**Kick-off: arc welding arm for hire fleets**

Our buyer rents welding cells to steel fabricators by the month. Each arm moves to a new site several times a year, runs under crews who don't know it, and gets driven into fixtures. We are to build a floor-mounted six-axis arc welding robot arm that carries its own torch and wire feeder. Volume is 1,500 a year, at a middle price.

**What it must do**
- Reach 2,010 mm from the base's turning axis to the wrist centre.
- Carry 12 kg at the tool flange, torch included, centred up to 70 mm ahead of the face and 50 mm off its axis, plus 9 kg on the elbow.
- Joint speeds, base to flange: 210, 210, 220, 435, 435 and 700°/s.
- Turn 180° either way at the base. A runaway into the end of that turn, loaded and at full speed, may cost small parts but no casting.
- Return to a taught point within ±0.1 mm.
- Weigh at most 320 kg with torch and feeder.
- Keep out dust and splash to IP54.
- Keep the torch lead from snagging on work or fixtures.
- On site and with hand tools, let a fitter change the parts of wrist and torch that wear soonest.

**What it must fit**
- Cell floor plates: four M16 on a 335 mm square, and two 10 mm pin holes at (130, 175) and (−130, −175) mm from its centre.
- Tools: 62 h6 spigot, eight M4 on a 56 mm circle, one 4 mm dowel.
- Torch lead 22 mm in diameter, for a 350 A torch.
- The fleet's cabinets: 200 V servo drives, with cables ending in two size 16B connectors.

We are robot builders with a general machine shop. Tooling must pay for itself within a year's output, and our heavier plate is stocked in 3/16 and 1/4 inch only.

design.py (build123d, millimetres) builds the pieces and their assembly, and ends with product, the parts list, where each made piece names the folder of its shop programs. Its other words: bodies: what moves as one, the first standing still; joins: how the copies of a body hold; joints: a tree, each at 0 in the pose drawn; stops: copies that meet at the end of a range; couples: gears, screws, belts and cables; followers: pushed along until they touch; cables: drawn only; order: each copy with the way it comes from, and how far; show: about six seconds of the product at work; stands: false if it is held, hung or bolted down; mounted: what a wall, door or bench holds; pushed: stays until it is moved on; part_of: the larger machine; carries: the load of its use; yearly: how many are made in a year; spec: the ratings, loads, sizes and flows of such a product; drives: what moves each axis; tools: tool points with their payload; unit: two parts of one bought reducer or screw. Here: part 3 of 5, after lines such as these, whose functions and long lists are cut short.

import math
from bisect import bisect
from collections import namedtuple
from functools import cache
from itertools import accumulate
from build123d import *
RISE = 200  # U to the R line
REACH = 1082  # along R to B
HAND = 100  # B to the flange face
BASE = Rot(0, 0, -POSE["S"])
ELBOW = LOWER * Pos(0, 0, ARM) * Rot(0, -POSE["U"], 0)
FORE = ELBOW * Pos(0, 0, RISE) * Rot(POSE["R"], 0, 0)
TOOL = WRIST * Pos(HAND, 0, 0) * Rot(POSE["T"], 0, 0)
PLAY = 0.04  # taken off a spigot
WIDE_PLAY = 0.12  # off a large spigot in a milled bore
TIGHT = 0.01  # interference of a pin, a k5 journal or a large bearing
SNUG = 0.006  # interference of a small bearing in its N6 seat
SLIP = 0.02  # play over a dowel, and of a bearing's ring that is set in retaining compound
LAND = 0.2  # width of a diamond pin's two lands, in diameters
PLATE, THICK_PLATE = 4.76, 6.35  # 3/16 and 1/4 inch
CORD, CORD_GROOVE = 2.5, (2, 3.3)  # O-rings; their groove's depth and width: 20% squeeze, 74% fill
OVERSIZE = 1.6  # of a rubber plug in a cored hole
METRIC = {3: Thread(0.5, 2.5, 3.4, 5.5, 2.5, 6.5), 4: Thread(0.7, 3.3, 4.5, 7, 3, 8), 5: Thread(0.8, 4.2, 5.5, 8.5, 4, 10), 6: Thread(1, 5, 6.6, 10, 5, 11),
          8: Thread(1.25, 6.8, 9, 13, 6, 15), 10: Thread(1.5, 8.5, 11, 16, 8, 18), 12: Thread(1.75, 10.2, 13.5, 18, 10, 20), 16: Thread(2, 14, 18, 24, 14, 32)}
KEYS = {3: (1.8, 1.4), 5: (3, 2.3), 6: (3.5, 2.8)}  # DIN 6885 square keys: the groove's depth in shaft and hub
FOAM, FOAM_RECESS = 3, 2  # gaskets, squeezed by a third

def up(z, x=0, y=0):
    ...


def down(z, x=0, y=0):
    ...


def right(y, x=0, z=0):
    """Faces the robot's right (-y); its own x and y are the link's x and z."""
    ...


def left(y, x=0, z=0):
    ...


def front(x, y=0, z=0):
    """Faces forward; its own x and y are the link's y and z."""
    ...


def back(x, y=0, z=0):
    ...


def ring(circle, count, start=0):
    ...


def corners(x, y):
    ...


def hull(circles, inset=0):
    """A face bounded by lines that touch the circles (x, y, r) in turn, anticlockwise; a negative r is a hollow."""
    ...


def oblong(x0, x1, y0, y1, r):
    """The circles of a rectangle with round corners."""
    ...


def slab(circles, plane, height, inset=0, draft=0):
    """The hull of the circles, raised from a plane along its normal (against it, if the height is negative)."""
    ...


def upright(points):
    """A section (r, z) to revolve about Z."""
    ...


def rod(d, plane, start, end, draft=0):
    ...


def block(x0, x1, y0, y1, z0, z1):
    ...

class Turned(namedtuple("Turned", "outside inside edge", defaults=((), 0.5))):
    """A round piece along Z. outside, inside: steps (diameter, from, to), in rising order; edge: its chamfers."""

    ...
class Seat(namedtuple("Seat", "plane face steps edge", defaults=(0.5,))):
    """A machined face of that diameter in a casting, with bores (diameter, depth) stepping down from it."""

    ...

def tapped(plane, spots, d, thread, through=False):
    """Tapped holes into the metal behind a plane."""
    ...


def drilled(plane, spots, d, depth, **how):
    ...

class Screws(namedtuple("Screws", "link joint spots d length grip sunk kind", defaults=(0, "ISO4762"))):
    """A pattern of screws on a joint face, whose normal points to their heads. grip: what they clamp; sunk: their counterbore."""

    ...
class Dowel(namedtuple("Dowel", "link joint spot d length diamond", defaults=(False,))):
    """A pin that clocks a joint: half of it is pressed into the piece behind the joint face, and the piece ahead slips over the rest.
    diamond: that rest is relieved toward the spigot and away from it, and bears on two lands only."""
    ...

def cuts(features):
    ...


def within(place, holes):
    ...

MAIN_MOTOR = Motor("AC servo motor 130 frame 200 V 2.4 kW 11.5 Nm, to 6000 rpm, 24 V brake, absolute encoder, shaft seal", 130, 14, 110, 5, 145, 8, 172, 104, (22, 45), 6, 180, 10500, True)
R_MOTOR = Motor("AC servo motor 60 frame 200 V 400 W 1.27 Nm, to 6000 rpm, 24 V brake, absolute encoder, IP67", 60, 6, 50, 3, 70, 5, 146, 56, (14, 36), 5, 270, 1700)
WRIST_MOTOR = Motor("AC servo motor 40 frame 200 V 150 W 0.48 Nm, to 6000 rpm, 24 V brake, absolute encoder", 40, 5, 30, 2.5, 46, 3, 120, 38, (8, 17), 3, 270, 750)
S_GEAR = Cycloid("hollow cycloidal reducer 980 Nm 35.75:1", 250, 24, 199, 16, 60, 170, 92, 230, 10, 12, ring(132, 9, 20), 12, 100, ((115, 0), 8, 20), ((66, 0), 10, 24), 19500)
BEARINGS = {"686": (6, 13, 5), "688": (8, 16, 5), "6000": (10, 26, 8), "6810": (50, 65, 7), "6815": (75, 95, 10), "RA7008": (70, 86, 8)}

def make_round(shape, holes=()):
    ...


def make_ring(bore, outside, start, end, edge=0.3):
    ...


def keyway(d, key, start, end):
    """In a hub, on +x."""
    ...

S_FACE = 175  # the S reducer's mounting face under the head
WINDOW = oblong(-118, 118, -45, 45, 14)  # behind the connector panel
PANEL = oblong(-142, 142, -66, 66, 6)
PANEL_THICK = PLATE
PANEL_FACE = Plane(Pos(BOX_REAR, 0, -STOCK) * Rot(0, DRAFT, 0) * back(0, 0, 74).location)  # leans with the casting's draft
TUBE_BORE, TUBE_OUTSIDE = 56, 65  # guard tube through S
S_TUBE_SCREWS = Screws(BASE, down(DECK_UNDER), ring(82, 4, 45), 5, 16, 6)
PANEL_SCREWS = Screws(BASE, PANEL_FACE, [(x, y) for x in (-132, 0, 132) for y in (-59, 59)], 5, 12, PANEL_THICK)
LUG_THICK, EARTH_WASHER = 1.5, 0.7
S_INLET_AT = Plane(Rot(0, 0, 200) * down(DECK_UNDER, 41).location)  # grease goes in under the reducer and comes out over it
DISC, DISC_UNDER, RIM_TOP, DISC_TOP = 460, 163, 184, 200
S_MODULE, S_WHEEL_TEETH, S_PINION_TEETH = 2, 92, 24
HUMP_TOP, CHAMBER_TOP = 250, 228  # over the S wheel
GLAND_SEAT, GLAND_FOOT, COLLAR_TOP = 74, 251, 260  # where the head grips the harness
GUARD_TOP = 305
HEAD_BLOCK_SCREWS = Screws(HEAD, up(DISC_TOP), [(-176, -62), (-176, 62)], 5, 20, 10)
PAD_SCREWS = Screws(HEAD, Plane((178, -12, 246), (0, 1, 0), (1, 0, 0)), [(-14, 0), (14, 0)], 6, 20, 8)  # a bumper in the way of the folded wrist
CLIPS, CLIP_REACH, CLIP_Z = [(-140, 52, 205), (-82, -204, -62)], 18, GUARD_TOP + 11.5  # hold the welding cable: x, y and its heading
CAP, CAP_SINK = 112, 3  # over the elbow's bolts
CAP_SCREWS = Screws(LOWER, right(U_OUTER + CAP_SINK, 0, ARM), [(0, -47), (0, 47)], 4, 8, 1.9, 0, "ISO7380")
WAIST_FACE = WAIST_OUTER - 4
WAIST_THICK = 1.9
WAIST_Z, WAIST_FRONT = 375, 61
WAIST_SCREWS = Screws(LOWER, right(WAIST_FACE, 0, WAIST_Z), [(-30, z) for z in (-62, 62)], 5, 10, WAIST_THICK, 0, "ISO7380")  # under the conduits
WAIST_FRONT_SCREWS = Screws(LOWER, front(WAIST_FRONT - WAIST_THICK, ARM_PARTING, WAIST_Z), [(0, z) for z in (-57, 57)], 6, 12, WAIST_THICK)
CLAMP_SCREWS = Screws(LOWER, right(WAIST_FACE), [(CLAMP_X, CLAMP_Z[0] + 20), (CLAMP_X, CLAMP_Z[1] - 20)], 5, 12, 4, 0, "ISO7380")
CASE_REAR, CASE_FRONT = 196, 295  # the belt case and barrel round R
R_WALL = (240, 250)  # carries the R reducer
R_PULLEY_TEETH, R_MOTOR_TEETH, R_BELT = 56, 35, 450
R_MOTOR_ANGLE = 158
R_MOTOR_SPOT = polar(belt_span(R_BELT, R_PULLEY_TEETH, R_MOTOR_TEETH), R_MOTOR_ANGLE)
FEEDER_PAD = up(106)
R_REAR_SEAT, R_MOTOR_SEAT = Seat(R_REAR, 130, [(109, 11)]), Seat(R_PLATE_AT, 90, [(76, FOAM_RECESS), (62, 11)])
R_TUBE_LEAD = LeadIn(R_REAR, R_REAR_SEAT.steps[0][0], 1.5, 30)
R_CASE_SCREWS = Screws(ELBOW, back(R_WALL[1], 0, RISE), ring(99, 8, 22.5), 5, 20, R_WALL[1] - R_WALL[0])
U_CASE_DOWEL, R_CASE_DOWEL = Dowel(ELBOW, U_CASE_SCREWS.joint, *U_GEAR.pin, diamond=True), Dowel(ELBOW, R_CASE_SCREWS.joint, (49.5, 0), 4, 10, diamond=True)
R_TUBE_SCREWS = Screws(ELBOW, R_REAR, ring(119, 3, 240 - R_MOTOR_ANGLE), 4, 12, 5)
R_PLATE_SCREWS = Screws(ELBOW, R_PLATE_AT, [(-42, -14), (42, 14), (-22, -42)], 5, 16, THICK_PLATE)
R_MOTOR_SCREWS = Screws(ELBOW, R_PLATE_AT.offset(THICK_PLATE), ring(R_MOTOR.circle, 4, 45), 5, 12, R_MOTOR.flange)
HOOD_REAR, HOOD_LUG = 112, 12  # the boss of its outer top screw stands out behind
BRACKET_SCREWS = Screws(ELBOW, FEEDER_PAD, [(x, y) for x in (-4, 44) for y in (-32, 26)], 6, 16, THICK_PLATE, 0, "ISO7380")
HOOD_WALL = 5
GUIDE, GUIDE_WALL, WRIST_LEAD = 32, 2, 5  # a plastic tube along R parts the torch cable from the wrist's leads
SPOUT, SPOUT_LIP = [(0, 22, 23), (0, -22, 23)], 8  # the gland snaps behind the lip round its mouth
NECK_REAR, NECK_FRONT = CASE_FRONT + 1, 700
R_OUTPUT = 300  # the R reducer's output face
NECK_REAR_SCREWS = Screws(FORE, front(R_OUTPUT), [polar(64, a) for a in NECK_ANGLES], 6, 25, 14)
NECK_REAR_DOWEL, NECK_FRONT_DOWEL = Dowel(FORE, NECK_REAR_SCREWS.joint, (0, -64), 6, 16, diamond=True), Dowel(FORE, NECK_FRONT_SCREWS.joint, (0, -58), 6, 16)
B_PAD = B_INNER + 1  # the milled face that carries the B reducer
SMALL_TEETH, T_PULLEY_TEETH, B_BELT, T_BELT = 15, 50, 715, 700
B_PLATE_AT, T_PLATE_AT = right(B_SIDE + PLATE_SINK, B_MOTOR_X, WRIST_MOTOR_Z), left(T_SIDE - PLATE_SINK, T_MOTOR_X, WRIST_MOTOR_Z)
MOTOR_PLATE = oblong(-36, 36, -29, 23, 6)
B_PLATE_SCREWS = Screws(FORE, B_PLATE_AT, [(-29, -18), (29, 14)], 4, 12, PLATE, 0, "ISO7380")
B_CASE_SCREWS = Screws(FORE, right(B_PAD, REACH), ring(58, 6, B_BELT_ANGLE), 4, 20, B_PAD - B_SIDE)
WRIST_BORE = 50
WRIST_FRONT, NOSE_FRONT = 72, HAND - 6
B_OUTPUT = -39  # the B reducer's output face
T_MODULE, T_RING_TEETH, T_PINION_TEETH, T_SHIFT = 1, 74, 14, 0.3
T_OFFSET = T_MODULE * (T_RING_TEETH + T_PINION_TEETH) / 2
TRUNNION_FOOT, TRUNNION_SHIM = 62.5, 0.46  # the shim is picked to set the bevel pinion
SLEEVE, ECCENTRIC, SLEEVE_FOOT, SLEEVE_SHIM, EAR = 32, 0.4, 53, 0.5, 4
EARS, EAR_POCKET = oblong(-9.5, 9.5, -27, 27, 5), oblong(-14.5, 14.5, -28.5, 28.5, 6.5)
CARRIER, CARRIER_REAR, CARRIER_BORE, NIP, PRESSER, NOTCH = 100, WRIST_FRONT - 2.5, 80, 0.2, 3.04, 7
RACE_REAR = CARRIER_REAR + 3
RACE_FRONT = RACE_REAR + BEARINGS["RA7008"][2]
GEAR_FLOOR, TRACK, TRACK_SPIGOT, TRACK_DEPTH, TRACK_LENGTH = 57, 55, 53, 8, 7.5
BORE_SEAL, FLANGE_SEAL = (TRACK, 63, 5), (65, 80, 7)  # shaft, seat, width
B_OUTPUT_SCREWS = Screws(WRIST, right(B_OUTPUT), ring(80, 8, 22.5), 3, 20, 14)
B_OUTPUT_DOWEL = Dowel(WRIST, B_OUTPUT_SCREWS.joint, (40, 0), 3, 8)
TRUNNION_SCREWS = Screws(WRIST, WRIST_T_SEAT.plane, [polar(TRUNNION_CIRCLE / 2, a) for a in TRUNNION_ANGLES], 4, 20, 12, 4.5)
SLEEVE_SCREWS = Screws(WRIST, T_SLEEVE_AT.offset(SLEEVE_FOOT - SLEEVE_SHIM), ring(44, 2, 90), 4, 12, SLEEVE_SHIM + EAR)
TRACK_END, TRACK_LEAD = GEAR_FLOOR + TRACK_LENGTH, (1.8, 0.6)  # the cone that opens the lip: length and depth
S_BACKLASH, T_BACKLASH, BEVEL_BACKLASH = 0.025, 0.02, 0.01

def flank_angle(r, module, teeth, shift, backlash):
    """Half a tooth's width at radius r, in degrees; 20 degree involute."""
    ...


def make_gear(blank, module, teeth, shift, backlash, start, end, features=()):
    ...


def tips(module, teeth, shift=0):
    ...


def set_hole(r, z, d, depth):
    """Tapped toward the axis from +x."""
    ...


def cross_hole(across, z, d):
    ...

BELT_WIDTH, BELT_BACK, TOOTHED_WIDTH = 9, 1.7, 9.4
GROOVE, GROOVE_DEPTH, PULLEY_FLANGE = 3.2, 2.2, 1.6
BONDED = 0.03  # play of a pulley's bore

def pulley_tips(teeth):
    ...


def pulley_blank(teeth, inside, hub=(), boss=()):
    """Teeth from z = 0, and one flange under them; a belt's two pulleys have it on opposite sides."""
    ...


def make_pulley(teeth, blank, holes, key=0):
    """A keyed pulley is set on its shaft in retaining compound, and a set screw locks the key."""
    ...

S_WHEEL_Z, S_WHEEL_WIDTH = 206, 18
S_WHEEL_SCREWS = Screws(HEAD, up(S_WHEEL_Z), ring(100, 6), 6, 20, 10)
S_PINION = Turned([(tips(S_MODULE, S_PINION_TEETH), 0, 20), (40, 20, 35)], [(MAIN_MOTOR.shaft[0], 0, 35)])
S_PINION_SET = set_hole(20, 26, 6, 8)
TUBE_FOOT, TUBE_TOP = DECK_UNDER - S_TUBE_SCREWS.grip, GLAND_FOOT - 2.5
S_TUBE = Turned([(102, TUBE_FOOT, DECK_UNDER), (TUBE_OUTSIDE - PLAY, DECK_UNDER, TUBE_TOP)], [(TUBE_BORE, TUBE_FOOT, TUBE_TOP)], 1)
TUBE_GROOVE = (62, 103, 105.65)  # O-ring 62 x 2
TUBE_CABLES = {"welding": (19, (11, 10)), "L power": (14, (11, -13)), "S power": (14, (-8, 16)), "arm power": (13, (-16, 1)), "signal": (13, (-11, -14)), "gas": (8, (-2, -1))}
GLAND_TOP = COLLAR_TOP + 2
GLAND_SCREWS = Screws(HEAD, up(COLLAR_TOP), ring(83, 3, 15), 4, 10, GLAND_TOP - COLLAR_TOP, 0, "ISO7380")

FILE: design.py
def make_s_pinion():
    return make_gear(S_PINION, S_MODULE, S_PINION_TEETH, 0, S_BACKLASH, 0, 20, [keyway(MAIN_MOTOR.shaft[0], MAIN_MOTOR.key, 0, 35), *cuts(S_PINION_SET)])


def make_s_centre_gear():
    top = S_FACE + S_GEAR.deep - 0.9
    shape = Turned([(S_GEAR.bore - 0.1, 136, top), (114, top, S_WHEEL_Z), (82 - PLAY, S_WHEEL_Z, S_WHEEL_Z + 10), (80, S_WHEEL_Z + 10, CHAMBER_TOP), (75 + TIGHT, CHAMBER_TOP, CHAMBER_TOP + 10)], [(68, 136, CHAMBER_TOP + 10)])
    return make_round(shape, S_WHEEL_SCREWS.tapped(16))


def tube_holes():
    return S_TUBE_SCREWS.clear() + drilled(S_INLET_AT.offset(S_TUBE_SCREWS.grip), [(0, 0)], 12, S_TUBE_SCREWS.grip + 0.5)


def make_cable_tube():
    floor, start, end = TUBE_GROOVE
    with BuildPart() as tube:
        add(make_round(S_TUBE, tube_holes()))
        add(make_ring(floor, TUBE_OUTSIDE + 1, start, end, 0), mode=Mode.SUBTRACT)
    return tube.part


def make_tube_gland():
    """Split; it grips the cables in the head, so that they twist from there down the tube and through their loop in the base."""
    holes = [h for d, at in TUBE_CABLES.values() for h in drilled(up(GLAND_TOP), [at], d, GLAND_TOP - GLAND_FOOT)]
    return make_round(Turned([(GLAND_SEAT + 1.5 * OVERSIZE, GLAND_FOOT, COLLAR_TOP), (92, COLLAR_TOP, GLAND_TOP)]), holes + GLAND_SCREWS.clear())


def make_tube_bush():
    """Keeps the cables off the tube's edge."""
    return make_round(Turned([(TUBE_BORE + 8, TUBE_FOOT - 3, TUBE_FOOT), (TUBE_BORE + 0.1, TUBE_FOOT, TUBE_FOOT + 16)], [(TUBE_BORE - 4, TUBE_FOOT - 3, TUBE_FOOT + 16)], 0.8))


# ---------------------------------------------------------------- R drive
R_GEAR_AT = front(R_WALL[1], 0, RISE).location
R_BELT_X = 214
R_PULLEY_AT = back(R_BELT_X + TOOTHED_WIDTH, 0, RISE).location
R_INPUT_END = 220
R_PULLEY_STEP = round(R_BELT_X + TOOTHED_WIDTH - R_INPUT_END, 1)
R_PULLEY = pulley_blank(R_PULLEY_TEETH, [(70, -PULLEY_FLANGE, R_PULLEY_STEP), (56, R_PULLEY_STEP, TOOTHED_WIDTH)])
R_PULLEY_SCREWS = Screws(ELBOW, back(R_INPUT_END, 0, RISE), ring(63, 6), 3, 12, R_INPUT_END - R_BELT_X)
R_MOTOR_PULLEY = pulley_blank(R_MOTOR_TEETH, [(R_MOTOR.shaft[0] + BONDED, -11, TOOTHED_WIDTH)], [(28, -11, -PULLEY_FLANGE)])
R_MOTOR_PULLEY_SET = set_hole(14, -6, 4, 8)
R_MOTOR_AT = front(CASE_REAR - THICK_PLATE, R_MOTOR_SPOT[0], RISE + R_MOTOR_SPOT[1]).location
R_MOTOR_PULLEY_AT = R_MOTOR_AT * Pos(0, 0, R_BELT_X - CASE_REAR + THICK_PLATE)
R_TUBE_REAR, R_TUBE_FRONT, R_TUBE_BORE, R_TUBE_PILOT = -5, R_OUTPUT - CASE_REAR + 4, WRIST_BORE - 1, 8
R_TUBE = Turned([(128, R_TUBE_REAR, 0), (R_TUBE_LEAD.bore - WIDE_PLAY, 0, R_TUBE_PILOT), (54, R_TUBE_PILOT, R_TUBE_FRONT)], [(R_TUBE_BORE, R_TUBE_REAR, R_TUBE_FRONT)], 0.8)
R_TUBE_GROOVE = (R_TUBE_LEAD.bore - 2 * CORD_GROOVE[0], 2.5, 2.5 + CORD_GROOVE[1])
# A rubber ring in either end of the roll tube holds the guide tube and clamps the wrist's four leads to it. From there they lie coiled round it, so that R only opens and closes the coil.
LEAD_RING, LEAD_SQUEEZE, LEAD_ANGLES, LEAD_COIL, LEAD_TURNS = 4, 0.6, (21, 67, 113, 159), 58, 6
LEAD_RINGS = (CASE_REAR + R_TUBE_REAR, CASE_REAR + R_TUBE_FRONT - LEAD_RING)
GUIDE_REAR, GUIDE_FRONT = HOOD_REAR - 4, NECK_FRONT + 14
R_TUBE_AT = front(CASE_REAR, 0, RISE).location
R_PLATE_HOOK = (4, -45)  # for the spring balance that tensions the belt
R_PLATE_RIM = 40  # covers the foam ring wherever the plate is set
R_PLATE = [(*R_PLATE_SCREWS.spots[1], 10), (0, 0, R_PLATE_RIM), (*R_PLATE_SCREWS.spots[0], 10), (*R_PLATE_SCREWS.spots[2], 10), (*R_PLATE_HOOK, 5.5), (0, 0, R_PLATE_RIM)]
R_TRAVEL, WRIST_TRAVEL = 6, 3  # in the slots that set a belt's tension


def make_r_fixed_ring():
    shape = Turned([(116 - PLAY, 0, 18), (104, 18, 24), (118, 24, 38), (104, 38, 44)], [(70.1, 0, 6), (84, 6, 30), (70.1, 30, 44)])
    return make_round(shape, within(R_GEAR_AT, R_CASE_SCREWS.tapped() + R_CASE_DOWEL.behind()))


def make_r_output_ring():
    length = R_OUTPUT - R_WALL[1]
    shape = Turned([(142 - PLAY, 18.5, length)], [(104.1, 18.5, 23.95), (118.1, 23.95, 38.05), (104.1, 38.05, 44.5), (58, 44.5, length)])
    return make_round(shape, within(front(R_WALL[1]).location, NECK_REAR_SCREWS.tapped() + NECK_REAR_DOWEL.behind()))


def make_r_wave_generator():
    end = R_INPUT_END - R_WALL[1]
    return make_round(Turned([(70 - PLAY, end, 6.05), (83.9, 6.05, 29.95), (70, 29.95, 43)], [(56, end, 43)], 0.3), within(R_GEAR_AT, R_PULLEY_SCREWS.tapped()))


def make_r_pulley():
    return make_pulley(R_PULLEY_TEETH, R_PULLEY, within(R_PULLEY_AT, R_PULLEY_SCREWS.clear()))


def make_r_motor_pulley():
    return make_pulley(R_MOTOR_TEETH, R_MOTOR_PULLEY, R_MOTOR_PULLEY_SET, R_MOTOR.key)


def make_roll_tube():
    floor, start, end = R_TUBE_GROOVE
    with BuildPart() as tube:
        add(make_round(R_TUBE, within(R_TUBE_AT, R_TUBE_SCREWS.clear())))
        add(make_ring(floor, R_TUBE_LEAD.bore, start, end, 0), mode=Mode.SUBTRACT)
    return tube.part


def make_guide_tube():
    return make_ring(GUIDE - 2 * GUIDE_WALL, GUIDE, 0, GUIDE_FRONT - GUIDE_REAR, 0)


def lead_ring():
    with BuildSketch() as spacer:
        Circle((R_TUBE_BORE + LEAD_SQUEEZE) / 2)
        Circle((GUIDE - LEAD_SQUEEZE) / 2, mode=Mode.SUBTRACT)
        for angle in LEAD_ANGLES:
            with Locations(Rot(0, 0, angle) * Pos(GUIDE / 2 - LEAD_SQUEEZE / 2)):
                SlotOverall(2 * WRIST_LEAD, WRIST_LEAD - LEAD_SQUEEZE / 2, mode=Mode.SUBTRACT)
    return spacer.face(), LEAD_RING


def make_lead_ring():
    return make_plate(*lead_ring())


def r_plate_gasket():
    (recess, _), (bore, _) = R_MOTOR_SEAT.steps
    return (Circle(recess / 2 - 0.25) - Circle(bore / 2 + 1)).face(), FOAM


def make_r_plate_gasket():
    return make_plate(*r_plate_gasket())


def motor_plate_face(outline, motor, slots, slot_d, travel, angle):
    """A motor's plate as cut: the spigot's hole, and slots along the belt."""
    with BuildSketch() as plate:
        add(hull(outline))
        Circle(motor.spigot / 2 + 0.15, mode=Mode.SUBTRACT)
        with Locations(*slots):
            SlotCenterToCenter(travel, slot_d, rotation=angle, mode=Mode.SUBTRACT)
    return plate.face()


def make_plate(face, thickness, holes=()):
    with BuildPart() as plate:
        extrude(face, amount=thickness, dir=(0, 0, 1))
        if holes:
            add(cuts(holes), mode=Mode.SUBTRACT)
    return plate.part


def r_plate():
    holes = tapped(up(THICK_PLATE), R_MOTOR_SCREWS.spots, 5, THICK_PLATE, True) + drilled(up(THICK_PLATE), [R_PLATE_HOOK], 4, THICK_PLATE + 0.5)
    return motor_plate_face(R_PLATE, R_MOTOR, R_PLATE_SCREWS.spots, 5.5, R_TRAVEL, 90 - R_MOTOR_ANGLE), THICK_PLATE, holes


def make_r_motor_plate():
    return make_plate(*r_plate())


# ---------------------------------------------------------------- B and T drives
T_PLATE_TURNED = T_PLATE_AT.location * Rot(0, 0, 180)
B_MOTOR_SCREWS, T_MOTOR_SCREWS = (Screws(FORE, Plane(at * Rot(180, 0, 0)), ring(WRIST_MOTOR.circle, 4, 45), 3, 10, WRIST_MOTOR.flange) for at in (B_PLATE_AT.location, T_PLATE_TURNED))
PULLEY_BORE, SMALL_KEY = WRIST_MOTOR.shaft[0] + BONDED, WRIST_MOTOR.key
KEY_LENGTH = 8  # in the B and T input shafts: one end round, the other flush with the shaft's
SMALL_PULLEY = pulley_blank(SMALL_TEETH, [(PULLEY_BORE, -PULLEY_FLANGE, TOOTHED_WIDTH)])
SMALL_PULLEY_SET = set_hole(pulley_tips(SMALL_TEETH) / 2, TOOTHED_WIDTH / 2, 3, 8)
T_PULLEY_CUP, T_SET_Z = 3, 6.2  # it reaches over the trunnion's outer bearing
T_PULLEY_SEAT, T_HUB_END = 9, T_PULLEY_CUP + KEY_LENGTH
T_PULLEY = pulley_blank(T_PULLEY_TEETH, [(36, -PULLEY_FLANGE, T_PULLEY_CUP), (T_PULLEY_SEAT + BONDED, T_PULLEY_CUP, T_HUB_END)], boss=[(22, TOOTHED_WIDTH, T_HUB_END)])
T_PULLEY_SET = drilled(front(pulley_tips(T_PULLEY_TEETH) / 2, 0, T_SET_Z), [(0, 0)], 4.2, pulley_tips(T_PULLEY_TEETH) / 2 - 12) + set_hole(12, T_SET_Z, 4, 9)
B_BELT_Y, T_BELT_Y = -71, 80.5  # where the teeth begin
B_GEAR_AT = right(B_OUTPUT).location
# The B input shaft's tip floats in the bearing in the wrist, and the pilot's bearing locates it; it centres the wave generator, and its flange is screwed to it.
WAVE_FACE, WAVE_FLANGE = 12, 30
B_TIP = BEARINGS["686"][2] + 0.5  # longer than its bearing is wide
WAVE_SCREWS = Screws(FORE, right(B_OUTPUT - WAVE_FACE, REACH), ring(23, 4, 45), 3, 8, 3)
B_SHAFT = Turned([(6 - SLIP, 0, B_TIP), (8 - SLIP, B_TIP, 19), (WAVE_FLANGE, 19, 19 + WAVE_SCREWS.grip), (10, 19 + WAVE_SCREWS.grip, 31.5), (8 + SNUG, 31.5, 49)], edge=0.3)
B_SHAFT_AT = right(B_OUTPUT + 7, REACH).location
B_PILOT = Turned([(40 - PLAY, 0, 10.5), (69.8, 10.5, 14)], [(WAVE_FLANGE + 1, 0, 2.5), (16 + SLIP, 2.5, 12.5), (14, 12.5, 14)], 0.3)  # its bearing is set in retaining compound
B_PILOT_AT = right(B_PAD + 3, REACH).location
T_BEARING = BEARINGS["6000"][1] - SNUG  # the seats of the four bearings of T's gears
TRUNNION = Turned([(30 - PLAY, 0, 3), (BEARINGS["6810"][0] + TIGHT, 3, 17.5), (54, 17.5, 19), (30, 19, 23.5)], [(T_BEARING, 0, 13), (23, 13, 15.5), (T_BEARING, 15.5, 23.5)], 0.3)
TRUNNION_AT = left(TRUNNION_FOOT - 3).location
BEVEL_MODULE, BEVEL_TEETH, BEVEL_FACE = 1, (15, 30), 5.5
T_INPUT = Turned([(6, 10.5, 20.5), (10 + TIGHT, 20.5, 39.5), (T_PULLEY_SEAT, 39.5, 39.5 + KEY_LENGTH)], edge=0.3)  # z from the bevel gears' apex
T_INPUT_PIN, T_SHAFT_PIN = (12, 18.2, 2), (16, 13, 3)  # hub's diameter, place, pin
T_INPUT_AT = left(T_OFFSET).location * Rot(0, 0, 180 / BEVEL_TEETH[0])
T_TEETH_X = (GEAR_FLOOR + 1, CARRIER_REAR - 0.5)
SLEEVE_ENDS = (18, SLEEVE_FOOT + EAR)
T_SHAFT = Turned([(10 + TIGHT, 6, SLEEVE_ENDS[1]), (12, SLEEVE_ENDS[1], T_TEETH_X[0]), (tips(T_MODULE, T_PINION_TEETH, T_SHIFT), *T_TEETH_X)], edge=0.3)  # z is the wrist's x
T_SHAFT_AT = front(0, T_OFFSET).location
SLEEVE_BORE = 23
SLEEVE_SEATS = [Seat(at, 28, [(T_BEARING, 8)], 0.3) for at in (down(SLEEVE_ENDS[0], 0, -ECCENTRIC), up(SLEEVE_ENDS[1], 0, -ECCENTRIC))]
EAR_SLOT, EAR_TRAVEL = 4.8, 8
NUT_THREAD, NUT_PITCH, NUT_LENGTH, NUT_SLOT = 68, 1, 5, (4.8, 2, 3)  # M68 x 1; four slots for a peg spanner: width, depth and length
NUT_RELIEF = (NUT_THREAD - 1.5 * NUT_PITCH, RACE_FRONT - 1, RACE_FRONT + 0.5)
FLANGE_NUT = Turned([(77, RACE_FRONT, RACE_FRONT + NUT_LENGTH)], [(NUT_THREAD, RACE_FRONT, RACE_FRONT + NUT_LENGTH)], 0.3)
THREAD_END, SEAL_FLOOR = RACE_FRONT + NUT_LENGTH + 0.5, T_TEETH_X[0] + BORE_SEAL[2]
# The tool flange: bore 50, spigot 62 h6, eight M4 on 56, one dowel hole 4 H7
FLANGE = Turned([(tips(T_MODULE, T_RING_TEETH, -T_SHIFT), T_TEETH_X[0], RACE_REAR), (BEARINGS["RA7008"][0] + TIGHT, RACE_REAR, NUT_RELIEF[1]), (NUT_THREAD, NUT_RELIEF[1], THREAD_END),
                 (FLANGE_SEAL[0], THREAD_END, NOSE_FRONT), (61.99, NOSE_FRONT, HAND)],
                [(BORE_SEAL[1], T_TEETH_X[0], SEAL_FLOOR), (TRACK + 1, SEAL_FLOOR, TRACK_END + 1), (WRIST_BORE, TRACK_END + 1, HAND)], 0.3)
FLANGE_AT = front(-HAND).location * Rot(0, 0, 180 / T_RING_TEETH)
TORCH_SCREWS = Screws(TOOL, front(0), ring(56, 8, 22.5), 4, 16, 9.5, 4.5)
DOWEL_SPOT = (0, 28)
FLANGE_HOLES = within(FLANGE_AT, tapped(front(0), TORCH_SCREWS.spots, 4, 8) + drilled(front(0), [DOWEL_SPOT], 4, 6.5, ream=True))


def make_small_pulley():
    return make_pulley(SMALL_TEETH, SMALL_PULLEY, SMALL_PULLEY_SET, SMALL_KEY)


def make_t_pulley():
    return make_pulley(T_PULLEY_TEETH, T_PULLEY, T_PULLEY_SET, SMALL_KEY)


def wrist_plate():
    return motor_plate_face(MOTOR_PLATE, WRIST_MOTOR, B_PLATE_SCREWS.spots, 4.8, WRIST_TRAVEL, 0), PLATE, tapped(up(PLATE), B_MOTOR_SCREWS.spots, 3, PLATE, True)


def make_wrist_motor_plate():
    return make_plate(*wrist_plate())


def key_place(shaft):
    """The floor of the key's groove, at the shaft's end."""
    d, _, end = shaft.outside[-1]
    return front(round(d) / 2 - KEYS[SMALL_KEY][0], 0, end)


def key_groove():
    r = SMALL_KEY / 2
    return [(0, r - KEY_LENGTH, r), (0, r, r)]


def make_key():
    with BuildPart() as key:
        add(slab(key_groove(), Plane.XY, SMALL_KEY))
        split(bisect_by=Plane.XZ)
    return key.part

def make_shaft(shape, holes):
    with BuildPart() as shaft:
        add(make_round(shape, holes))
        add(slab(key_groove(), key_place(shape), SMALL_KEY), mode=Mode.SUBTRACT)
    return shaft.part


def b_shaft_holes():
    return within(B_SHAFT_AT, WAVE_SCREWS.clear())


def make_b_input_shaft():
    return make_shaft(B_SHAFT, b_shaft_holes())


def make_t_input_shaft():
    return make_shaft(T_INPUT, cross_hole(*T_INPUT_PIN))


def b_pilot_holes():
    return within(B_PILOT_AT, B_CASE_SCREWS._replace(joint=B_CASE_SCREWS.joint.offset(B_CASE_SCREWS.grip - 3.5), grip=3.5).clear())


def make_b_pilot():
    return make_round(B_PILOT, b_pilot_holes())


def make_b_output_ring():
    shape = Turned([(90 - PLAY, 0, 14)], [(16, 0, 1), (66.1, 1, 3.95), (72.1, 3.95, 11.05), (66.1, 11.05, 14)], 0.3)
    return make_round(shape, within(B_GEAR_AT, B_OUTPUT_SCREWS.clear() + B_OUTPUT_DOWEL.ahead()))


def make_b_fixed_ring():
    shape = Turned([(66, 1.5, 4), (72, 4, 11), (66, 11, 20)], [(49, 1.5, WAVE_FACE + 0.05), (40, WAVE_FACE + 0.05, 20)], 0.3)
    return make_round(shape, within(Pos(REACH, 0, 0) * B_GEAR_AT, B_CASE_SCREWS.tapped()))


def wave_threads():
    return within(Pos(REACH, 0, 0) * B_GEAR_AT, WAVE_SCREWS.tapped())


def make_b_wave_generator():
    return make_round(Turned([(48.9, 1.6, WAVE_FACE)], [(8, 1.6, WAVE_FACE)], 0.3), wave_threads())


def make_trunnion():
    return make_round(TRUNNION, within(TRUNNION_AT, TRUNNION_SCREWS.clear()))


def trunnion_shim():
    with BuildSketch() as shim:
        Circle(25)
        Circle(15.2, mode=Mode.SUBTRACT)
        with Locations(*TRUNNION_SCREWS.spots):
            Circle(METRIC[4].clear / 2, mode=Mode.SUBTRACT)
    return shim.face(), TRUNNION_SHIM


def make_trunnion_shim():
    return make_plate(*trunnion_shim())


def make_bevel_gear(teeth, mate, bore, hub, pin):
    """A straight bevel gear with its apex at the origin and a tooth on +x; hub: its steps (diameter, end)."""
    cone, length = math.atan2(teeth, mate), BEVEL_MODULE * math.hypot(teeth, mate) / 2
    spur, toe = teeth / math.cos(cone), 1 - BEVEL_FACE / length
    heel = lambda h: (length * math.sin(cone) + h * math.cos(cone), length * math.cos(cone) - h * math.sin(cone))
    flank = []
    for h in (-1.5, -0.8, -0.4, 0, 0.5, 0.9):
        r = BEVEL_MODULE * (spur / 2 + h)
        flank.append((heel(h * BEVEL_MODULE), r * math.radians(flank_angle(r, BEVEL_MODULE, spur, 0, BEVEL_BACKLASH))))
    side = lambda way: [Vector(r, way * half, z) for (r, z), half in flank]
    outline = side(1) + side(-1)[::-1]
    tooth = Solid.make_loft([Wire.make_polygon([p * f for p in outline]) for f in (1, toe)], ruled=True)
    (r, z), (back_r, back_z) = heel(-1.25 * BEVEL_MODULE), heel(-2 * BEVEL_MODULE)
    points = [(bore / 2, z * toe - 0.1), (r * toe - 0.1, z * toe - 0.1), (r + 0.1, z + 0.1), (max(back_r, hub[0][0] / 2 + 0.2), back_z + 0.1), (hub[0][0] / 2, back_z + 0.1)]
    for k, (d, end) in enumerate(hub):
        points += [(d / 2, points[-1][1])] * bool(k) + [(d / 2, end)]
    with BuildPart() as gear:
        revolve(upright(points + [(bore / 2, hub[-1][1])]), Axis.Z)
        add([tooth.rotate(Axis.Z, 360 * k / teeth) for k in range(teeth)])
        add(cuts(cross_hole(*pin)), mode=Mode.SUBTRACT)
    return gear.part


def make_t_shaft():
    return make_gear(T_SHAFT, T_MODULE, T_PINION_TEETH, T_SHIFT, T_BACKLASH, *T_TEETH_X, cuts(cross_hole(*T_SHAFT_PIN)))


def sleeve_ears():
    with BuildSketch() as ears:
        add(hull(EARS))
        Circle((SLEEVE - SLIP) / 2)
        fillet([v for v in vertices() if 1 < abs(v.Y) < SLEEVE / 2], 4)
    return ears.face()


def make_t_sleeve():
    with BuildPart() as sleeve:
        with BuildSketch(up(SLEEVE_FOOT)):
            add(sleeve_ears())
            with Locations(*SLEEVE_SCREWS.spots):
                SlotCenterToCenter(EAR_TRAVEL, EAR_SLOT, mode=Mode.SUBTRACT)
        extrude(amount=EAR)
        add(rod(SLEEVE - SLIP, Plane.XY, SLEEVE_ENDS[0], SLEEVE_FOOT))
        chamfer(sleeve.faces().sort_by(Axis.Z)[0].edges(), 0.3)
        add([rod(SLEEVE_BORE, up(0, 0, -ECCENTRIC), *SLEEVE_ENDS), *cuts(SLEEVE_SEATS)], mode=Mode.SUBTRACT)
    return sleeve.part


def make_tool_flange():
    relief = make_ring(NUT_RELIEF[0], NUT_THREAD + 4, *NUT_RELIEF[1:], 0)
    return make_gear(FLANGE, T_MODULE, T_RING_TEETH, -T_SHIFT, T_BACKLASH, T_TEETH_X[0], RACE_REAR, [*cuts(FLANGE_HOLES), relief])


def make_flange_nut():
    (across, start, _), (width, depth, length) = FLANGE_NUT.outside[0], NUT_SLOT
    with BuildPart() as nut:
        revolve(FLANGE_NUT.section(), Axis.Z)
        with BuildSketch(up(start + NUT_LENGTH)):
            with PolarLocations(across / 2 - depth + width, 4):
                SlotOverall(2 * width, width)
        extrude(amount=-length, mode=Mode.SUBTRACT)
    return nut.part


# ---------------------------------------------------------------- torch; z runs from the flange's face
TORCH_AT = front(0).location
INSULATOR_SPIGOT = 46  # centres the holder on the adapter
ADAPTER = Turned([(96, -4, 14)], [(62.02, -4, 0), (42, 0, 11.5), (INSULATOR_SPIGOT, 11.5, 14)], 0.8)
INSULATOR = Turned([(INSULATOR_SPIGOT - PLAY, 12, 14), (94, 14, 18), (INSULATOR_SPIGOT - PLAY, 18, 20)], [(42, 12, 20)], 0.3)
HOLDER = Turned([(92, 18, 32), (66, 32, 44)], [(INSULATOR_SPIGOT, 18, 20.5), (42, 20.5, 26), (54, 26, 44)], 0.8)
HOLDER_SCREWS = Screws(TOOL, front(14), ring(79, 4, 45), 5, 25, 13, 5)  # each in an insulating bush
HOLDER_DOWEL = Dowel(TOOL, HOLDER_SCREWS.joint, (39.5, 0), 4, 16)  # ceramic
BUSH_HOLE = 6.6
HOLDER_SETS = [h._replace(at=h.at.rotate(Axis.Z, a), way=h.way.rotate(Axis.Z, a)) for a in (0, 90) for h in set_hole(33, 38, 5, 7)]
FLAT = 0.7  # on the torch body, under those set screws
TORCH_NECK, TORCH_BORE, TORCH_BEND, TORCH_RADIUS = 16, 8, 26, 60
TORCH_STRAIGHTS = (38, 54)
# The neck is brazed into a plug, which a pin keys to the body's nose and a union nut draws onto its face; an O-ring seals the gas
TORCH_END, NECK_SEAT, NECK_START, NECK_THREAD, NECK_PITCH = 228, 242, 244, 27, 1.5  # M27 x 1.5
NECK_PLUG = Turned([(14 - PLAY, 218, 230.5), (18 - PLAY, 230.5, NECK_SEAT), (24.5, NECK_SEAT, 246), (20.5, 246, 256)], [(TORCH_BORE, 218, NECK_START), (TORCH_NECK + 0.1, NECK_START, 256)], 0.4)
PLUG_GROOVE = (11.5, 222, 224)  # O-ring 11.5 x 1.5
NECK_KEY = Dowel(TOOL * TORCH_AT, front(9, 0, 238), (0, 0), 3, 6)
NECK_NUT, NUT_FLATS = Turned([(36, 230, 251)], [(NECK_THREAD, 230, 243.5), (NECK_THREAD - NECK_PITCH, 243.5, 246), (20.8, 246, 251)]), 32
NECK_BOOT = Turned([(42, TORCH_END, 254), (26, 254, 260)], [(35, TORCH_END, 251), (20, 251, 256), (TORCH_NECK + 1.5, 256, 260)], 1)
TIP_HOLDER = Turned([(19, 0, 18), (16, 18, 30), (12, 30, 46)], [(TORCH_NECK + 0.1, 0, 12), (5, 12, 46)])
TIP_HOLES = tapped(up(46), [(0, 0)], 6, 9, True) + [h._replace(at=h.at.rotate(Axis.Z, a), way=h.way.rotate(Axis.Z, a)) for a in (0, 90) for h in drilled(front(6, 0, 33.5), [(0, 0)], 2, 12)]
TIP_AT = TORCH_AT * Pos(0, -TORCH_RADIUS, NECK_START + TORCH_STRAIGHTS[0]) * Rot(TORCH_BEND, 0, 0) * Pos(0, TORCH_RADIUS, TORCH_STRAIGHTS[1] - 12)
SWITCH_SCREWS = Screws(TOOL, down(-30), [(54, 0), (74, 0)], 6, 25, 19)


def adapter_holes():
    return within(TORCH_AT, TORCH_SCREWS.clear() + HOLDER_SCREWS.tapped(18) + HOLDER_DOWEL.behind() + drilled(back(0), [DOWEL_SPOT], 4 + SLIP, 5, ream=True))


def make_torch_adapter():
    return make_round(ADAPTER, adapter_holes())


def insulator_holes():
    return drilled(up(18), HOLDER_SCREWS.spots, BUSH_HOLE, 4.5) + within(TORCH_AT, HOLDER_DOWEL.ahead(5))


def make_insulator():
    return make_round(INSULATOR, insulator_holes())


def holder_holes():
    return drilled(up(32), HOLDER_SCREWS.spots, 10, 6, flat=True) + drilled(up(26), HOLDER_SCREWS.spots, BUSH_HOLE, 8.5) + HOLDER_SETS + within(TORCH_AT, HOLDER_DOWEL.ahead(9))


def make_torch_holder():
    return make_round(HOLDER, holder_holes())


def make_screw_bush():
    return make_round(Turned([(BUSH_HOLE - 0.1, 15, 26), (9.8, 26, 27)], [(5.2, 15, 27)], 0.1))


def make_torch_body():
    """Shock sensor and insulated coupling: the torch cable plugs in behind, and the neck at the front."""
    shape = Turned([(54 - PLAY, 26, 46), (58, 46, 140), (50, 140, 156), (54, 156, 204), (48, 204, TORCH_END), (NECK_THREAD, TORCH_END, NECK_SEAT)],
                   [(30, 26, 60), (TORCH_BORE, 60, 217), (14, 217, 230), (18, 230, NECK_SEAT)], 0.5)
    key = (NECK_KEY.d + SLIP) / 2
    with BuildPart() as torch:
        revolve(shape.section(), Axis.Z)
        add(block(-11, 11, -30, -20, 46, 140))
        add(block(0, 14, -key, key, 235.5, NECK_SEAT), mode=Mode.SUBTRACT)
        add([block(27 - FLAT, 30, -9, 9, 34, 42).rotate(Axis.Z, a) for a in (0, 90)], mode=Mode.SUBTRACT)  # flats for the set screws
        add(cuts(within(TORCH_AT, SWITCH_SCREWS.tapped())), mode=Mode.SUBTRACT)
    return torch.part


def make_torch_bracket():
    """The sensor's switch housing, and the tab that its lead is tied to."""
    with BuildPart() as bracket:
        add(slab(oblong(-49, -30, 44.5, 86, 3), Plane.YZ.offset(-14), 28))
        add(block(-12, 12, -33, -30, 84, 142))
        add(slab(oblong(-50, -30, 94, 142, 3), Plane.YZ.offset(-14), 3))
        add(cuts(drilled(back(-14, -41), [(0, 106), (0, 130)], 6, 4) + within(TORCH_AT, SWITCH_SCREWS.clear())), mode=Mode.SUBTRACT)
    return bracket.part


def make_torch_clamp():
    """Holds the hose and the strap where they enter the coupling."""
    with BuildPart() as clamp:
        add(make_ring(54, 60, 196, 204))
        add(make_ring(48, 54, 214, 222))
        add(slab(oblong(26, 39, 158, 232, 3), Plane.YZ.offset(-16), 32))
        add(block(-8, 8, 23, 27, 214, 222))
        add([rod(54, Plane.XY, 150, 204), rod(48, Plane.XY, 204, 240)], mode=Mode.SUBTRACT)
        add(cuts(drilled(back(-16, 32.5), [(0, 186), (0, 216)], 7, 5, flat=True)), mode=Mode.SUBTRACT)
    return clamp.part


def make_bent_tube(bore, outside, begin, short):
    """Along the torch's neck, from that z to so much short of its end."""
    first, last = TORCH_STRAIGHTS
    with BuildPart() as tube:
        with BuildLine(Plane.YZ):
            start = Line((0, begin), (0, first))
            bend = JernArc(start @ 1, start % 1, TORCH_RADIUS, TORCH_BEND)
            Line(bend @ 1, bend @ 1 + (bend % 1) * (last - short))
        with BuildSketch(up(begin)):
            Circle(outside / 2)
            Circle(bore / 2, mode=Mode.SUBTRACT)
        sweep()
    return tube.part


def make_torch_neck():
    return make_bent_tube(TORCH_BORE, TORCH_NECK, 0, 0)


def make_neck_sleeve():
    """Covers the live neck from its plug to the tip holder."""
    return make_bent_tube(TORCH_NECK, TORCH_NECK + 2, NECK_PLUG.outside[-1][2] - NECK_START, 12)


def neck_key_hole():
    return [h._replace(depth=3.5) for h in NECK_KEY.behind()]


def make_neck_plug():
    floor, start, end = PLUG_GROOVE
    with BuildPart() as plug:
        add(make_round(NECK_PLUG, neck_key_hole()))
        add(make_ring(floor, 15, start, end, 0), mode=Mode.SUBTRACT)
    return plug.part


def make_neck_nut():
    _, start, end = NECK_NUT.outside[0]
    with BuildPart() as nut:
        with BuildSketch(up(start)):
            RegularPolygon(NUT_FLATS / 2, 6, major_radius=False)
        extrude(amount=end - start)
        revolve(NECK_NUT.section(), Axis.Z, mode=Mode.INTERSECT)
    return nut.part


def make_tip_holder():
    return make_round(TIP_HOLDER, TIP_HOLES)


def make_nozzle():
    with BuildPart() as nozzle:
        revolve(upright([(7.96, 18), (9, 18), (11, 21), (11, 84), (9.5, 90), (7.96, 90)]), Axis.Z)
    return nozzle.part


def make_contact_tip():
    return make_round(Turned([(6, 39, 46), (8, 46, 82), (5, 82, 88)], [(1.4, 39, 88)]))


# ---------------------------------------------------------------- bent sheet, feeder and fittings
# A bent plate: its web lies from z = 0 up to its thickness and from x0 to x1 outside; legs (at x0, at x1) hang below z = 0.
Bent = namedtuple("Bent", "thickness radius x0 x1 y0 y1 legs")
WAIST_GUARD = Bent(WAIST_THICK, 9, -42, WAIST_FRONT, -88, 88, (0, 80))
BRACKET = Bent(THICK_PLATE, 8, -142, 58, -46, 40, (42, 0))
BRACKET_TOP = FEEDER_PAD.origin.Z + BRACKET.thickness
FEEDER_SCREWS = Screws(ELBOW, down(BRACKET_TOP), [(x, y) for x in (-108, -72) for y in (-22, 22)], 6, 14, BRACKET.thickness, 0, "ISO7380")
FEEDER_MOTOR_SCREWS = Screws(ELBOW, left(32, -62, 176), ring(74, 3, 30), 5, 14, 5)
KNOB_AT = up(236, -92, -6)
FEEDER_HOLES = FEEDER_SCREWS.tapped() + FEEDER_MOTOR_SCREWS.tapped() + tapped(KNOB_AT, [(0, 0)], 8, 12, True)


def make_bent(b, holes):
    t, (first, last) = b.thickness, b.legs
    x0, x1 = b.x0 - 50 * (not first), b.x1 + 50 * (not last)
    with BuildPart() as plate:
        outline = oblong(x0, x1, -200, t, b.radius + t)
        extrude(right(b.y1) * (hull(outline) - hull(outline, t)), amount=b.y1 - b.y0, dir=(0, -1, 0))
        middle = (b.x0 + b.x1) / 2
        add(block(b.x0, middle, b.y0, b.y1, -first, t).fuse(block(middle, b.x1, b.y0, b.y1, -last, t)), mode=Mode.INTERSECT)
        add(cuts(holes), mode=Mode.SUBTRACT)
    return plate.part


def waist_holes():
    """In the web, and in the leg."""
    return [within(WAIST_SCREWS.joint.location, s.clear()) for s in (WAIST_SCREWS, WAIST_FRONT_SCREWS)]


def make_waist_guard():
    web, leg = waist_holes()
    return make_bent(WAIST_GUARD, web + leg)


def bracket_holes():
    return within(FEEDER_PAD.location, BRACKET_SCREWS.clear() + FEEDER_SCREWS.clear())


def make_feeder_bracket():
    return make_bent(BRACKET, bracket_holes())


def boss_cap():
    with BuildSketch() as cap:
        Circle(CAP / 2)
        with Locations(*CAP_SCREWS.spots):
            Circle(METRIC[4].clear / 2, mode=Mode.SUBTRACT)
    return cap.face(), CAP_SCREWS.grip, []


def make_boss_cap():
    return make_plate(*boss_cap())


def make_feeder():
    """Gear case, four rollers, pressure lever and the torch cable's coupling on the R line."""
    with BuildPart() as feeder:
        add(slab(oblong(-126, -14, -34, 34, 5), up(BRACKET_TOP), 20))
        add(slab(oblong(-108, -16, BRACKET_TOP + 15, 232, 8), right(32), 24))
        add(slab(oblong(-108, -16, BRACKET_TOP + 15, 168, 6), right(10), 36))
        add(slab(oblong(-106, -22, 224, 236, 4), right(14), 34))
        for x, z in corners(18, 13):
            add(rod(25, right(10, x - 62, RISE + z - 2), 0, 24))
            add(rod(10, right(10, x - 62, RISE + z - 2), 0, 30))
        add([rod(18, front(0, 0, RISE), -122, -96), rod(26, front(0, 0, RISE), -28, 8), rod(34, front(0, 0, RISE), 8, 36)])
        add(slab(oblong(-40, 30, -14, 14, 4), up(BRACKET_TOP + 12), RISE - BRACKET_TOP - 22))
        add(cuts(FEEDER_HOLES), mode=Mode.SUBTRACT)
    return feeder.part


def make_feeder_motor():
    return make_round(Turned([(86, 0, 5), (62, 5, 66), (48, 66, 78)], edge=2), within(FEEDER_MOTOR_SCREWS.joint.location, FEEDER_MOTOR_SCREWS.clear()))


def make_feeder_knob():
    return make_round(Turned([(8, -10, 0), (11, 0, 14), (26, 14, 42)], edge=4))


CONDUIT, WELD_CABLE, TORCH_CABLE = 25, TUBE_CABLES["welding"][0], 22
CONDUIT_Y, WELD_Y = WAIST_FACE - 19, WAIST_FACE - 38


def make_conduit_clamp():
    """A band round two conduits and the welding cable, on a foot that reaches along +z; y is out from the arm."""
    bundle = [(CONDUIT / 2 + 1, 19, CONDUIT / 2 + 1), (0, 38, WELD_CABLE / 2 + 1), (-CONDUIT / 2 - 1, 19, CONDUIT / 2 + 1)]
    with BuildPart() as clamp:
        extrude(up(-9) * (hull(bundle, -1) - hull(bundle)), amount=18, dir=(0, 0, 1))
        add([block(-8, 8, 0, CLAMP_SCREWS.grip, -9, 28), block(-8, 8, 0, 5, -9, 9), block(-5, 5, 49, 54, -6, 6)])
        add(rod(METRIC[5].clear, right(0, 0, 20), -5, 1), mode=Mode.SUBTRACT)
    return clamp.part


def make_cable_clip():
    """A P-clip on the guard; the cable runs along x."""
    with BuildPart() as clip:
        add([block(-8, 8, 0, CLIP_REACH + 7, 0, 1.5), rod(WELD_CABLE + 4, front(-8, 0, CLIP_Z - GUARD_TOP), 0, 16)])
        add([rod(WELD_CABLE + 1, front(-8, 0, CLIP_Z - GUARD_TOP), 0, 16), rod(METRIC[5].clear, up(0, 0, CLIP_REACH), 0, 2)], mode=Mode.SUBTRACT)
    return clip.part


def make_conduit_gland():
    with BuildPart() as gland:
        add([slab(SPOUT, Plane.XY, 2, 2), slab(SPOUT, Plane.XY, -14, SPOUT_LIP - OVERSIZE / 2), slab(SPOUT, up(-HOOD_WALL - 1), -3, SPOUT_LIP - 2)])
        add([rod(CONDUIT, up(0, 0, side * (CONDUIT / 2 + 1)), -15, 3) for side in (1, -1)], mode=Mode.SUBTRACT)
    return gland.part


def make_grommet(d, leads):
    """leads: diameter and place of each; it is split where they have plugs."""
    holes = [h for lead, at in leads for h in drilled(up(2), [at], lead, HOOD_WALL + 4, flat=True)]
    return make_round(Turned([(d + 4, -HOOD_WALL - 2, -HOOD_WALL), (d, -HOOD_WALL, 0), (d + 4, 0, 2)]), holes)


def make_core_plug(d, wall):
    """A bead opens behind the wall."""
    return make_round(Turned([(d + 3, -wall - 4, -wall - 1), (d + OVERSIZE, -wall - 1, 0), (d + 6, 0, 1.5)], edge=0.5))


def make_stop_pad():
    with BuildPart() as pad:
        add(slab(oblong(-25, 25, -14, 14, 4), Plane.XY, 16, draft=6))
        add(cuts(within(PAD_SCREWS.joint.location, PAD_SCREWS._replace(sunk=8).clear())), mode=Mode.SUBTRACT)
    return pad.part


def make_pin(d, length):
    return make_round(Turned([(d, 0, length)], edge=0.1 * d))


def make_diamond_pin(d, length):
    """A round shank, and a head with four flats, which leave its lands on +y and -y."""
    head, land, slope = d - PLAY, LAND * d, math.tan(math.radians(60))
    tip = (math.sqrt(head ** 2 - land ** 2) + land * slope) / 2  # where two flats would meet
    with BuildPart() as pin:
        revolve(Turned([(d, 0, length / 2), (head, length / 2, length)], edge=0.1 * d).section(), Axis.Z)
        with BuildSketch(up(length / 2)):
            Circle(d)
            Polygon((tip / slope, 0), (0, tip), (-tip / slope, 0), (0, -tip), mode=Mode.SUBTRACT)
        extrude(amount=length / 2, mode=Mode.SUBTRACT)
    return pin.part


# ---------------------------------------------------------------- connector panel, battery board and harness blocks
PANEL_OUTSIDE, PANEL_INSIDE = PANEL_FACE.offset(PANEL_THICK), Plane(PANEL_FACE.location * Rot(180, 0, 0))
MAIN_SPOT, SIGNAL_SPOT, WELD_SPOT, GAS_SPOT, GREASE_SPOT = (-92, 0), (-42, 0), (4, 14), (4, -28), (26, 36)
SOCKET_HOLES, SOCKET_DEPTH = corners(16, 51.5), 42
MAIN_GRIPS = {"S power": 27, "arm power": 0, "L power": -27}  # in the main socket's back shell
BOARD_SPOT, BATTERY_SPOT = (72, -14), (72, 29)  # on the panel's inside
BOARD, BOARD_THICK, STANDOFF = (76, 48), 1.6, 10
BATTERY_PLUG, BACKUP_PLUG = (-20, 16), (0, -15)  # on the board
BOARD_HOLES = corners(BOARD[0] / 2 - 5, BOARD[1] / 2 - 5)
BOARD_AT = PANEL_INSIDE.location * Pos(*BOARD_SPOT, STANDOFF - PANEL_THICK)
SOCKET_SCREWS = Screws(BASE, PANEL_OUTSIDE, [(middle + x, y) for middle, _ in (MAIN_SPOT, SIGNAL_SPOT) for x, y in SOCKET_HOLES], 4, 8, 4)
PANEL_EARTH_SCREW = Screws(BASE, Plane(PANEL_INSIDE.location * Pos(24, 36) * Rot(0, 0, -90)), [(0, 0)], 6, 8, LUG_THICK + EARTH_WASHER)
WELD_SCREWS = Screws(BASE, PANEL_OUTSIDE, [(WELD_SPOT[0], WELD_SPOT[1] + y) for y in (-22, 22)], 4, 8, 4)
BATTERY_SCREWS = Screws(BASE, PANEL_INSIDE, [(BATTERY_SPOT[0] + x, BATTERY_SPOT[1]) for x in (-33, 33)], 3, 6, 2.5)
BOARD_SCREWS = Screws(BASE, Plane(BOARD_AT), BOARD_HOLES, 3, 6, BOARD_THICK)


def connector_panel():
    with BuildSketch() as panel:
        add(hull(PANEL))
        with Locations(*PANEL_SCREWS.spots):
            Circle(METRIC[5].clear / 2, mode=Mode.SUBTRACT)
        with Locations(MAIN_SPOT, SIGNAL_SPOT):
            RectangleRounded(35, 86, 3, mode=Mode.SUBTRACT)
        with Locations(WELD_SPOT):
            Circle(14, mode=Mode.SUBTRACT)
    holes = SOCKET_SCREWS.tapped(PANEL_THICK) + WELD_SCREWS.tapped(PANEL_THICK) + BATTERY_SCREWS.tapped(PANEL_THICK) + tapped(PANEL_OUTSIDE, [GAS_SPOT], 12, PANEL_THICK, True)
    holes += PANEL_EARTH_SCREW.tapped(PANEL_THICK) + tapped(PANEL_OUTSIDE, [GREASE_SPOT], 8, PANEL_THICK, True)
    holes = [h._replace(d=11) if h.tap == 12 else h for h in holes]  # M12 x 1
    holes += drilled(Plane(BOARD_AT).offset(PANEL_THICK - STANDOFF), BOARD_HOLES, 4.2, PANEL_THICK + 1)
    return panel.face(), PANEL_THICK, within(PANEL_FACE.location, holes)


def make_connector_panel():
    return make_plate(*connector_panel())


def panel_gasket():
    return (hull(WINDOW, -6) - hull(WINDOW)).face(), FOAM


def make_panel_gasket():
    return make_plate(*panel_gasket())


def make_earth_lug():
    """A ring terminal; its wire leaves along +x."""
    with BuildPart() as lug:
        add([slab([(0, 0, 6), (14, 0, 3)], Plane.XY, LUG_THICK), rod(6, front(9, 0, 3), 0, 9)])
        add(rod(6.4, Plane.XY, 0, 2), mode=Mode.SUBTRACT)
    return lug.part


def make_socket(contacts, grips):
    """Size 16B bulkhead housing, its keyed insert and its back shell. contacts: (diameter, pitch, columns, rows, middle); grips: where the cables leave."""
    with BuildPart() as socket:
        add([slab(oblong(-21.5, 21.5, -56.5, 56.5, 4), Plane.XY, 4), slab(oblong(-21, 21, -46.5, 46.5, 5), Plane.XY, 28), slab(oblong(-17, 17, -42.5, 42.5, 3), Plane.XY, -30)])
        add([rod(22, down(0, 0, y), 0, SOCKET_DEPTH) for y in grips])
        add(slab(oblong(-18, 18, -43, 43, 3), up(14), 20), mode=Mode.SUBTRACT)
        add(block(14, 19, -3, 3, 10, 26))
        for d, pitch, columns, rows, middle in contacts:
            with Locations(up(14, 0, middle)), GridLocations(pitch, pitch, columns, rows):
                Hole(d / 2, 8)
        add(cuts(drilled(up(4), SOCKET_HOLES, 4.5, 4)), mode=Mode.SUBTRACT)
    return socket.part


def make_main_socket():
    return make_socket([(4, 11, 3, 2, 26), (2.5, 7, 4, 5, -18)], MAIN_GRIPS.values())


def make_signal_socket():
    return make_socket([(1.6, 4.5, 6, 6, side * 20) for side in (1, -1)], [0])


def make_grease_elbow():
    """It swivels on its stem; its tube leaves along +x."""
    with BuildPart() as elbow:
        revolve(Turned([(6, -6, 0), (10, 0, 19)]).section(), Axis.Z)
        add(rod(9, front(0, 0, 13.5), 0, 14))
    return elbow.part


def make_grease_nipple():
    with BuildPart() as nipple:
        revolve(Turned([(6, -16, -6), (8, -6, 0), (5, 0, 9), (6.5, 9, 13)]).section(), Axis.Z)
        with BuildSketch():
            RegularPolygon(5.5, 6, major_radius=False)
        extrude(amount=5)
    return nipple.part


def make_welding_socket():
    with BuildPart() as socket:
        add(slab([(0, 22, 7), (-1, 0, 17), (0, -22, 7), (1, 0, 17)], Plane.XY, 4))
        revolve(upright([(0, -24), (13.5, -24), (13.5, 0), (15.5, 0), (15.5, 22), (6.5, 22), (6.5, 2), (0, 2)]), Axis.Z)
        add(cuts(drilled(up(4), [(0, -22), (0, 22)], 4.5, 4)), mode=Mode.SUBTRACT)
    return socket.part


def make_gas_inlet():
    with BuildPart() as inlet:
        revolve(Turned([(8, -20, -8), (12, -8, 0), (16.5, 0, 22)]).section(), Axis.Z)
        with BuildSketch():
            RegularPolygon(9.5, 6, major_radius=False)
        extrude(amount=8)
        add(rod(5, Plane.XY, -21, 23), mode=Mode.SUBTRACT)
    return inlet.part


def make_battery_board():
    with BuildPart() as board:
        with BuildSketch():
            RectangleRounded(*BOARD, 2)
            with Locations(*BOARD_HOLES):
                Circle(1.6, mode=Mode.SUBTRACT)
        extrude(amount=BOARD_THICK)
    return board.part


def make_battery():
    with BuildPart() as battery:
        add([slab(oblong(-38, 38, -9, 9, 3), Plane.XY, 2.5), slab(oblong(-9, 9, 0, 19, 4), front(-28), 56)])
        add(cuts(drilled(up(2.5), [(-33, 0), (33, 0)], 3.4, 2.5)), mode=Mode.SUBTRACT)
    return battery.part


def make_standoff():
    return make_ring(3, 4.2, 0, STANDOFF, 0)


def make_head_block():
    """The keyed plugs at which the harness divides under the guard."""
    with BuildPart() as plugs:
        add([slab(oblong(-190, -162, -70, 70, 4), up(DISC_TOP), 10), slab(oblong(-196, -162, -52, 52, 3), up(DISC_TOP), 94)])
        for y in (-36, -12, 12, 36):
            for z in (256, 280):
                add(block(-163, -156, y - 10, y + 10, z - 10, z + 10))
        add(cuts(HEAD_BLOCK_SCREWS.clear()), mode=Mode.SUBTRACT)
    return plugs.part


HOOD_PLUGS, HOOD_PLUG_Z, HOOD_PLUG_END = (33, 11, -11, -33), 276, 148
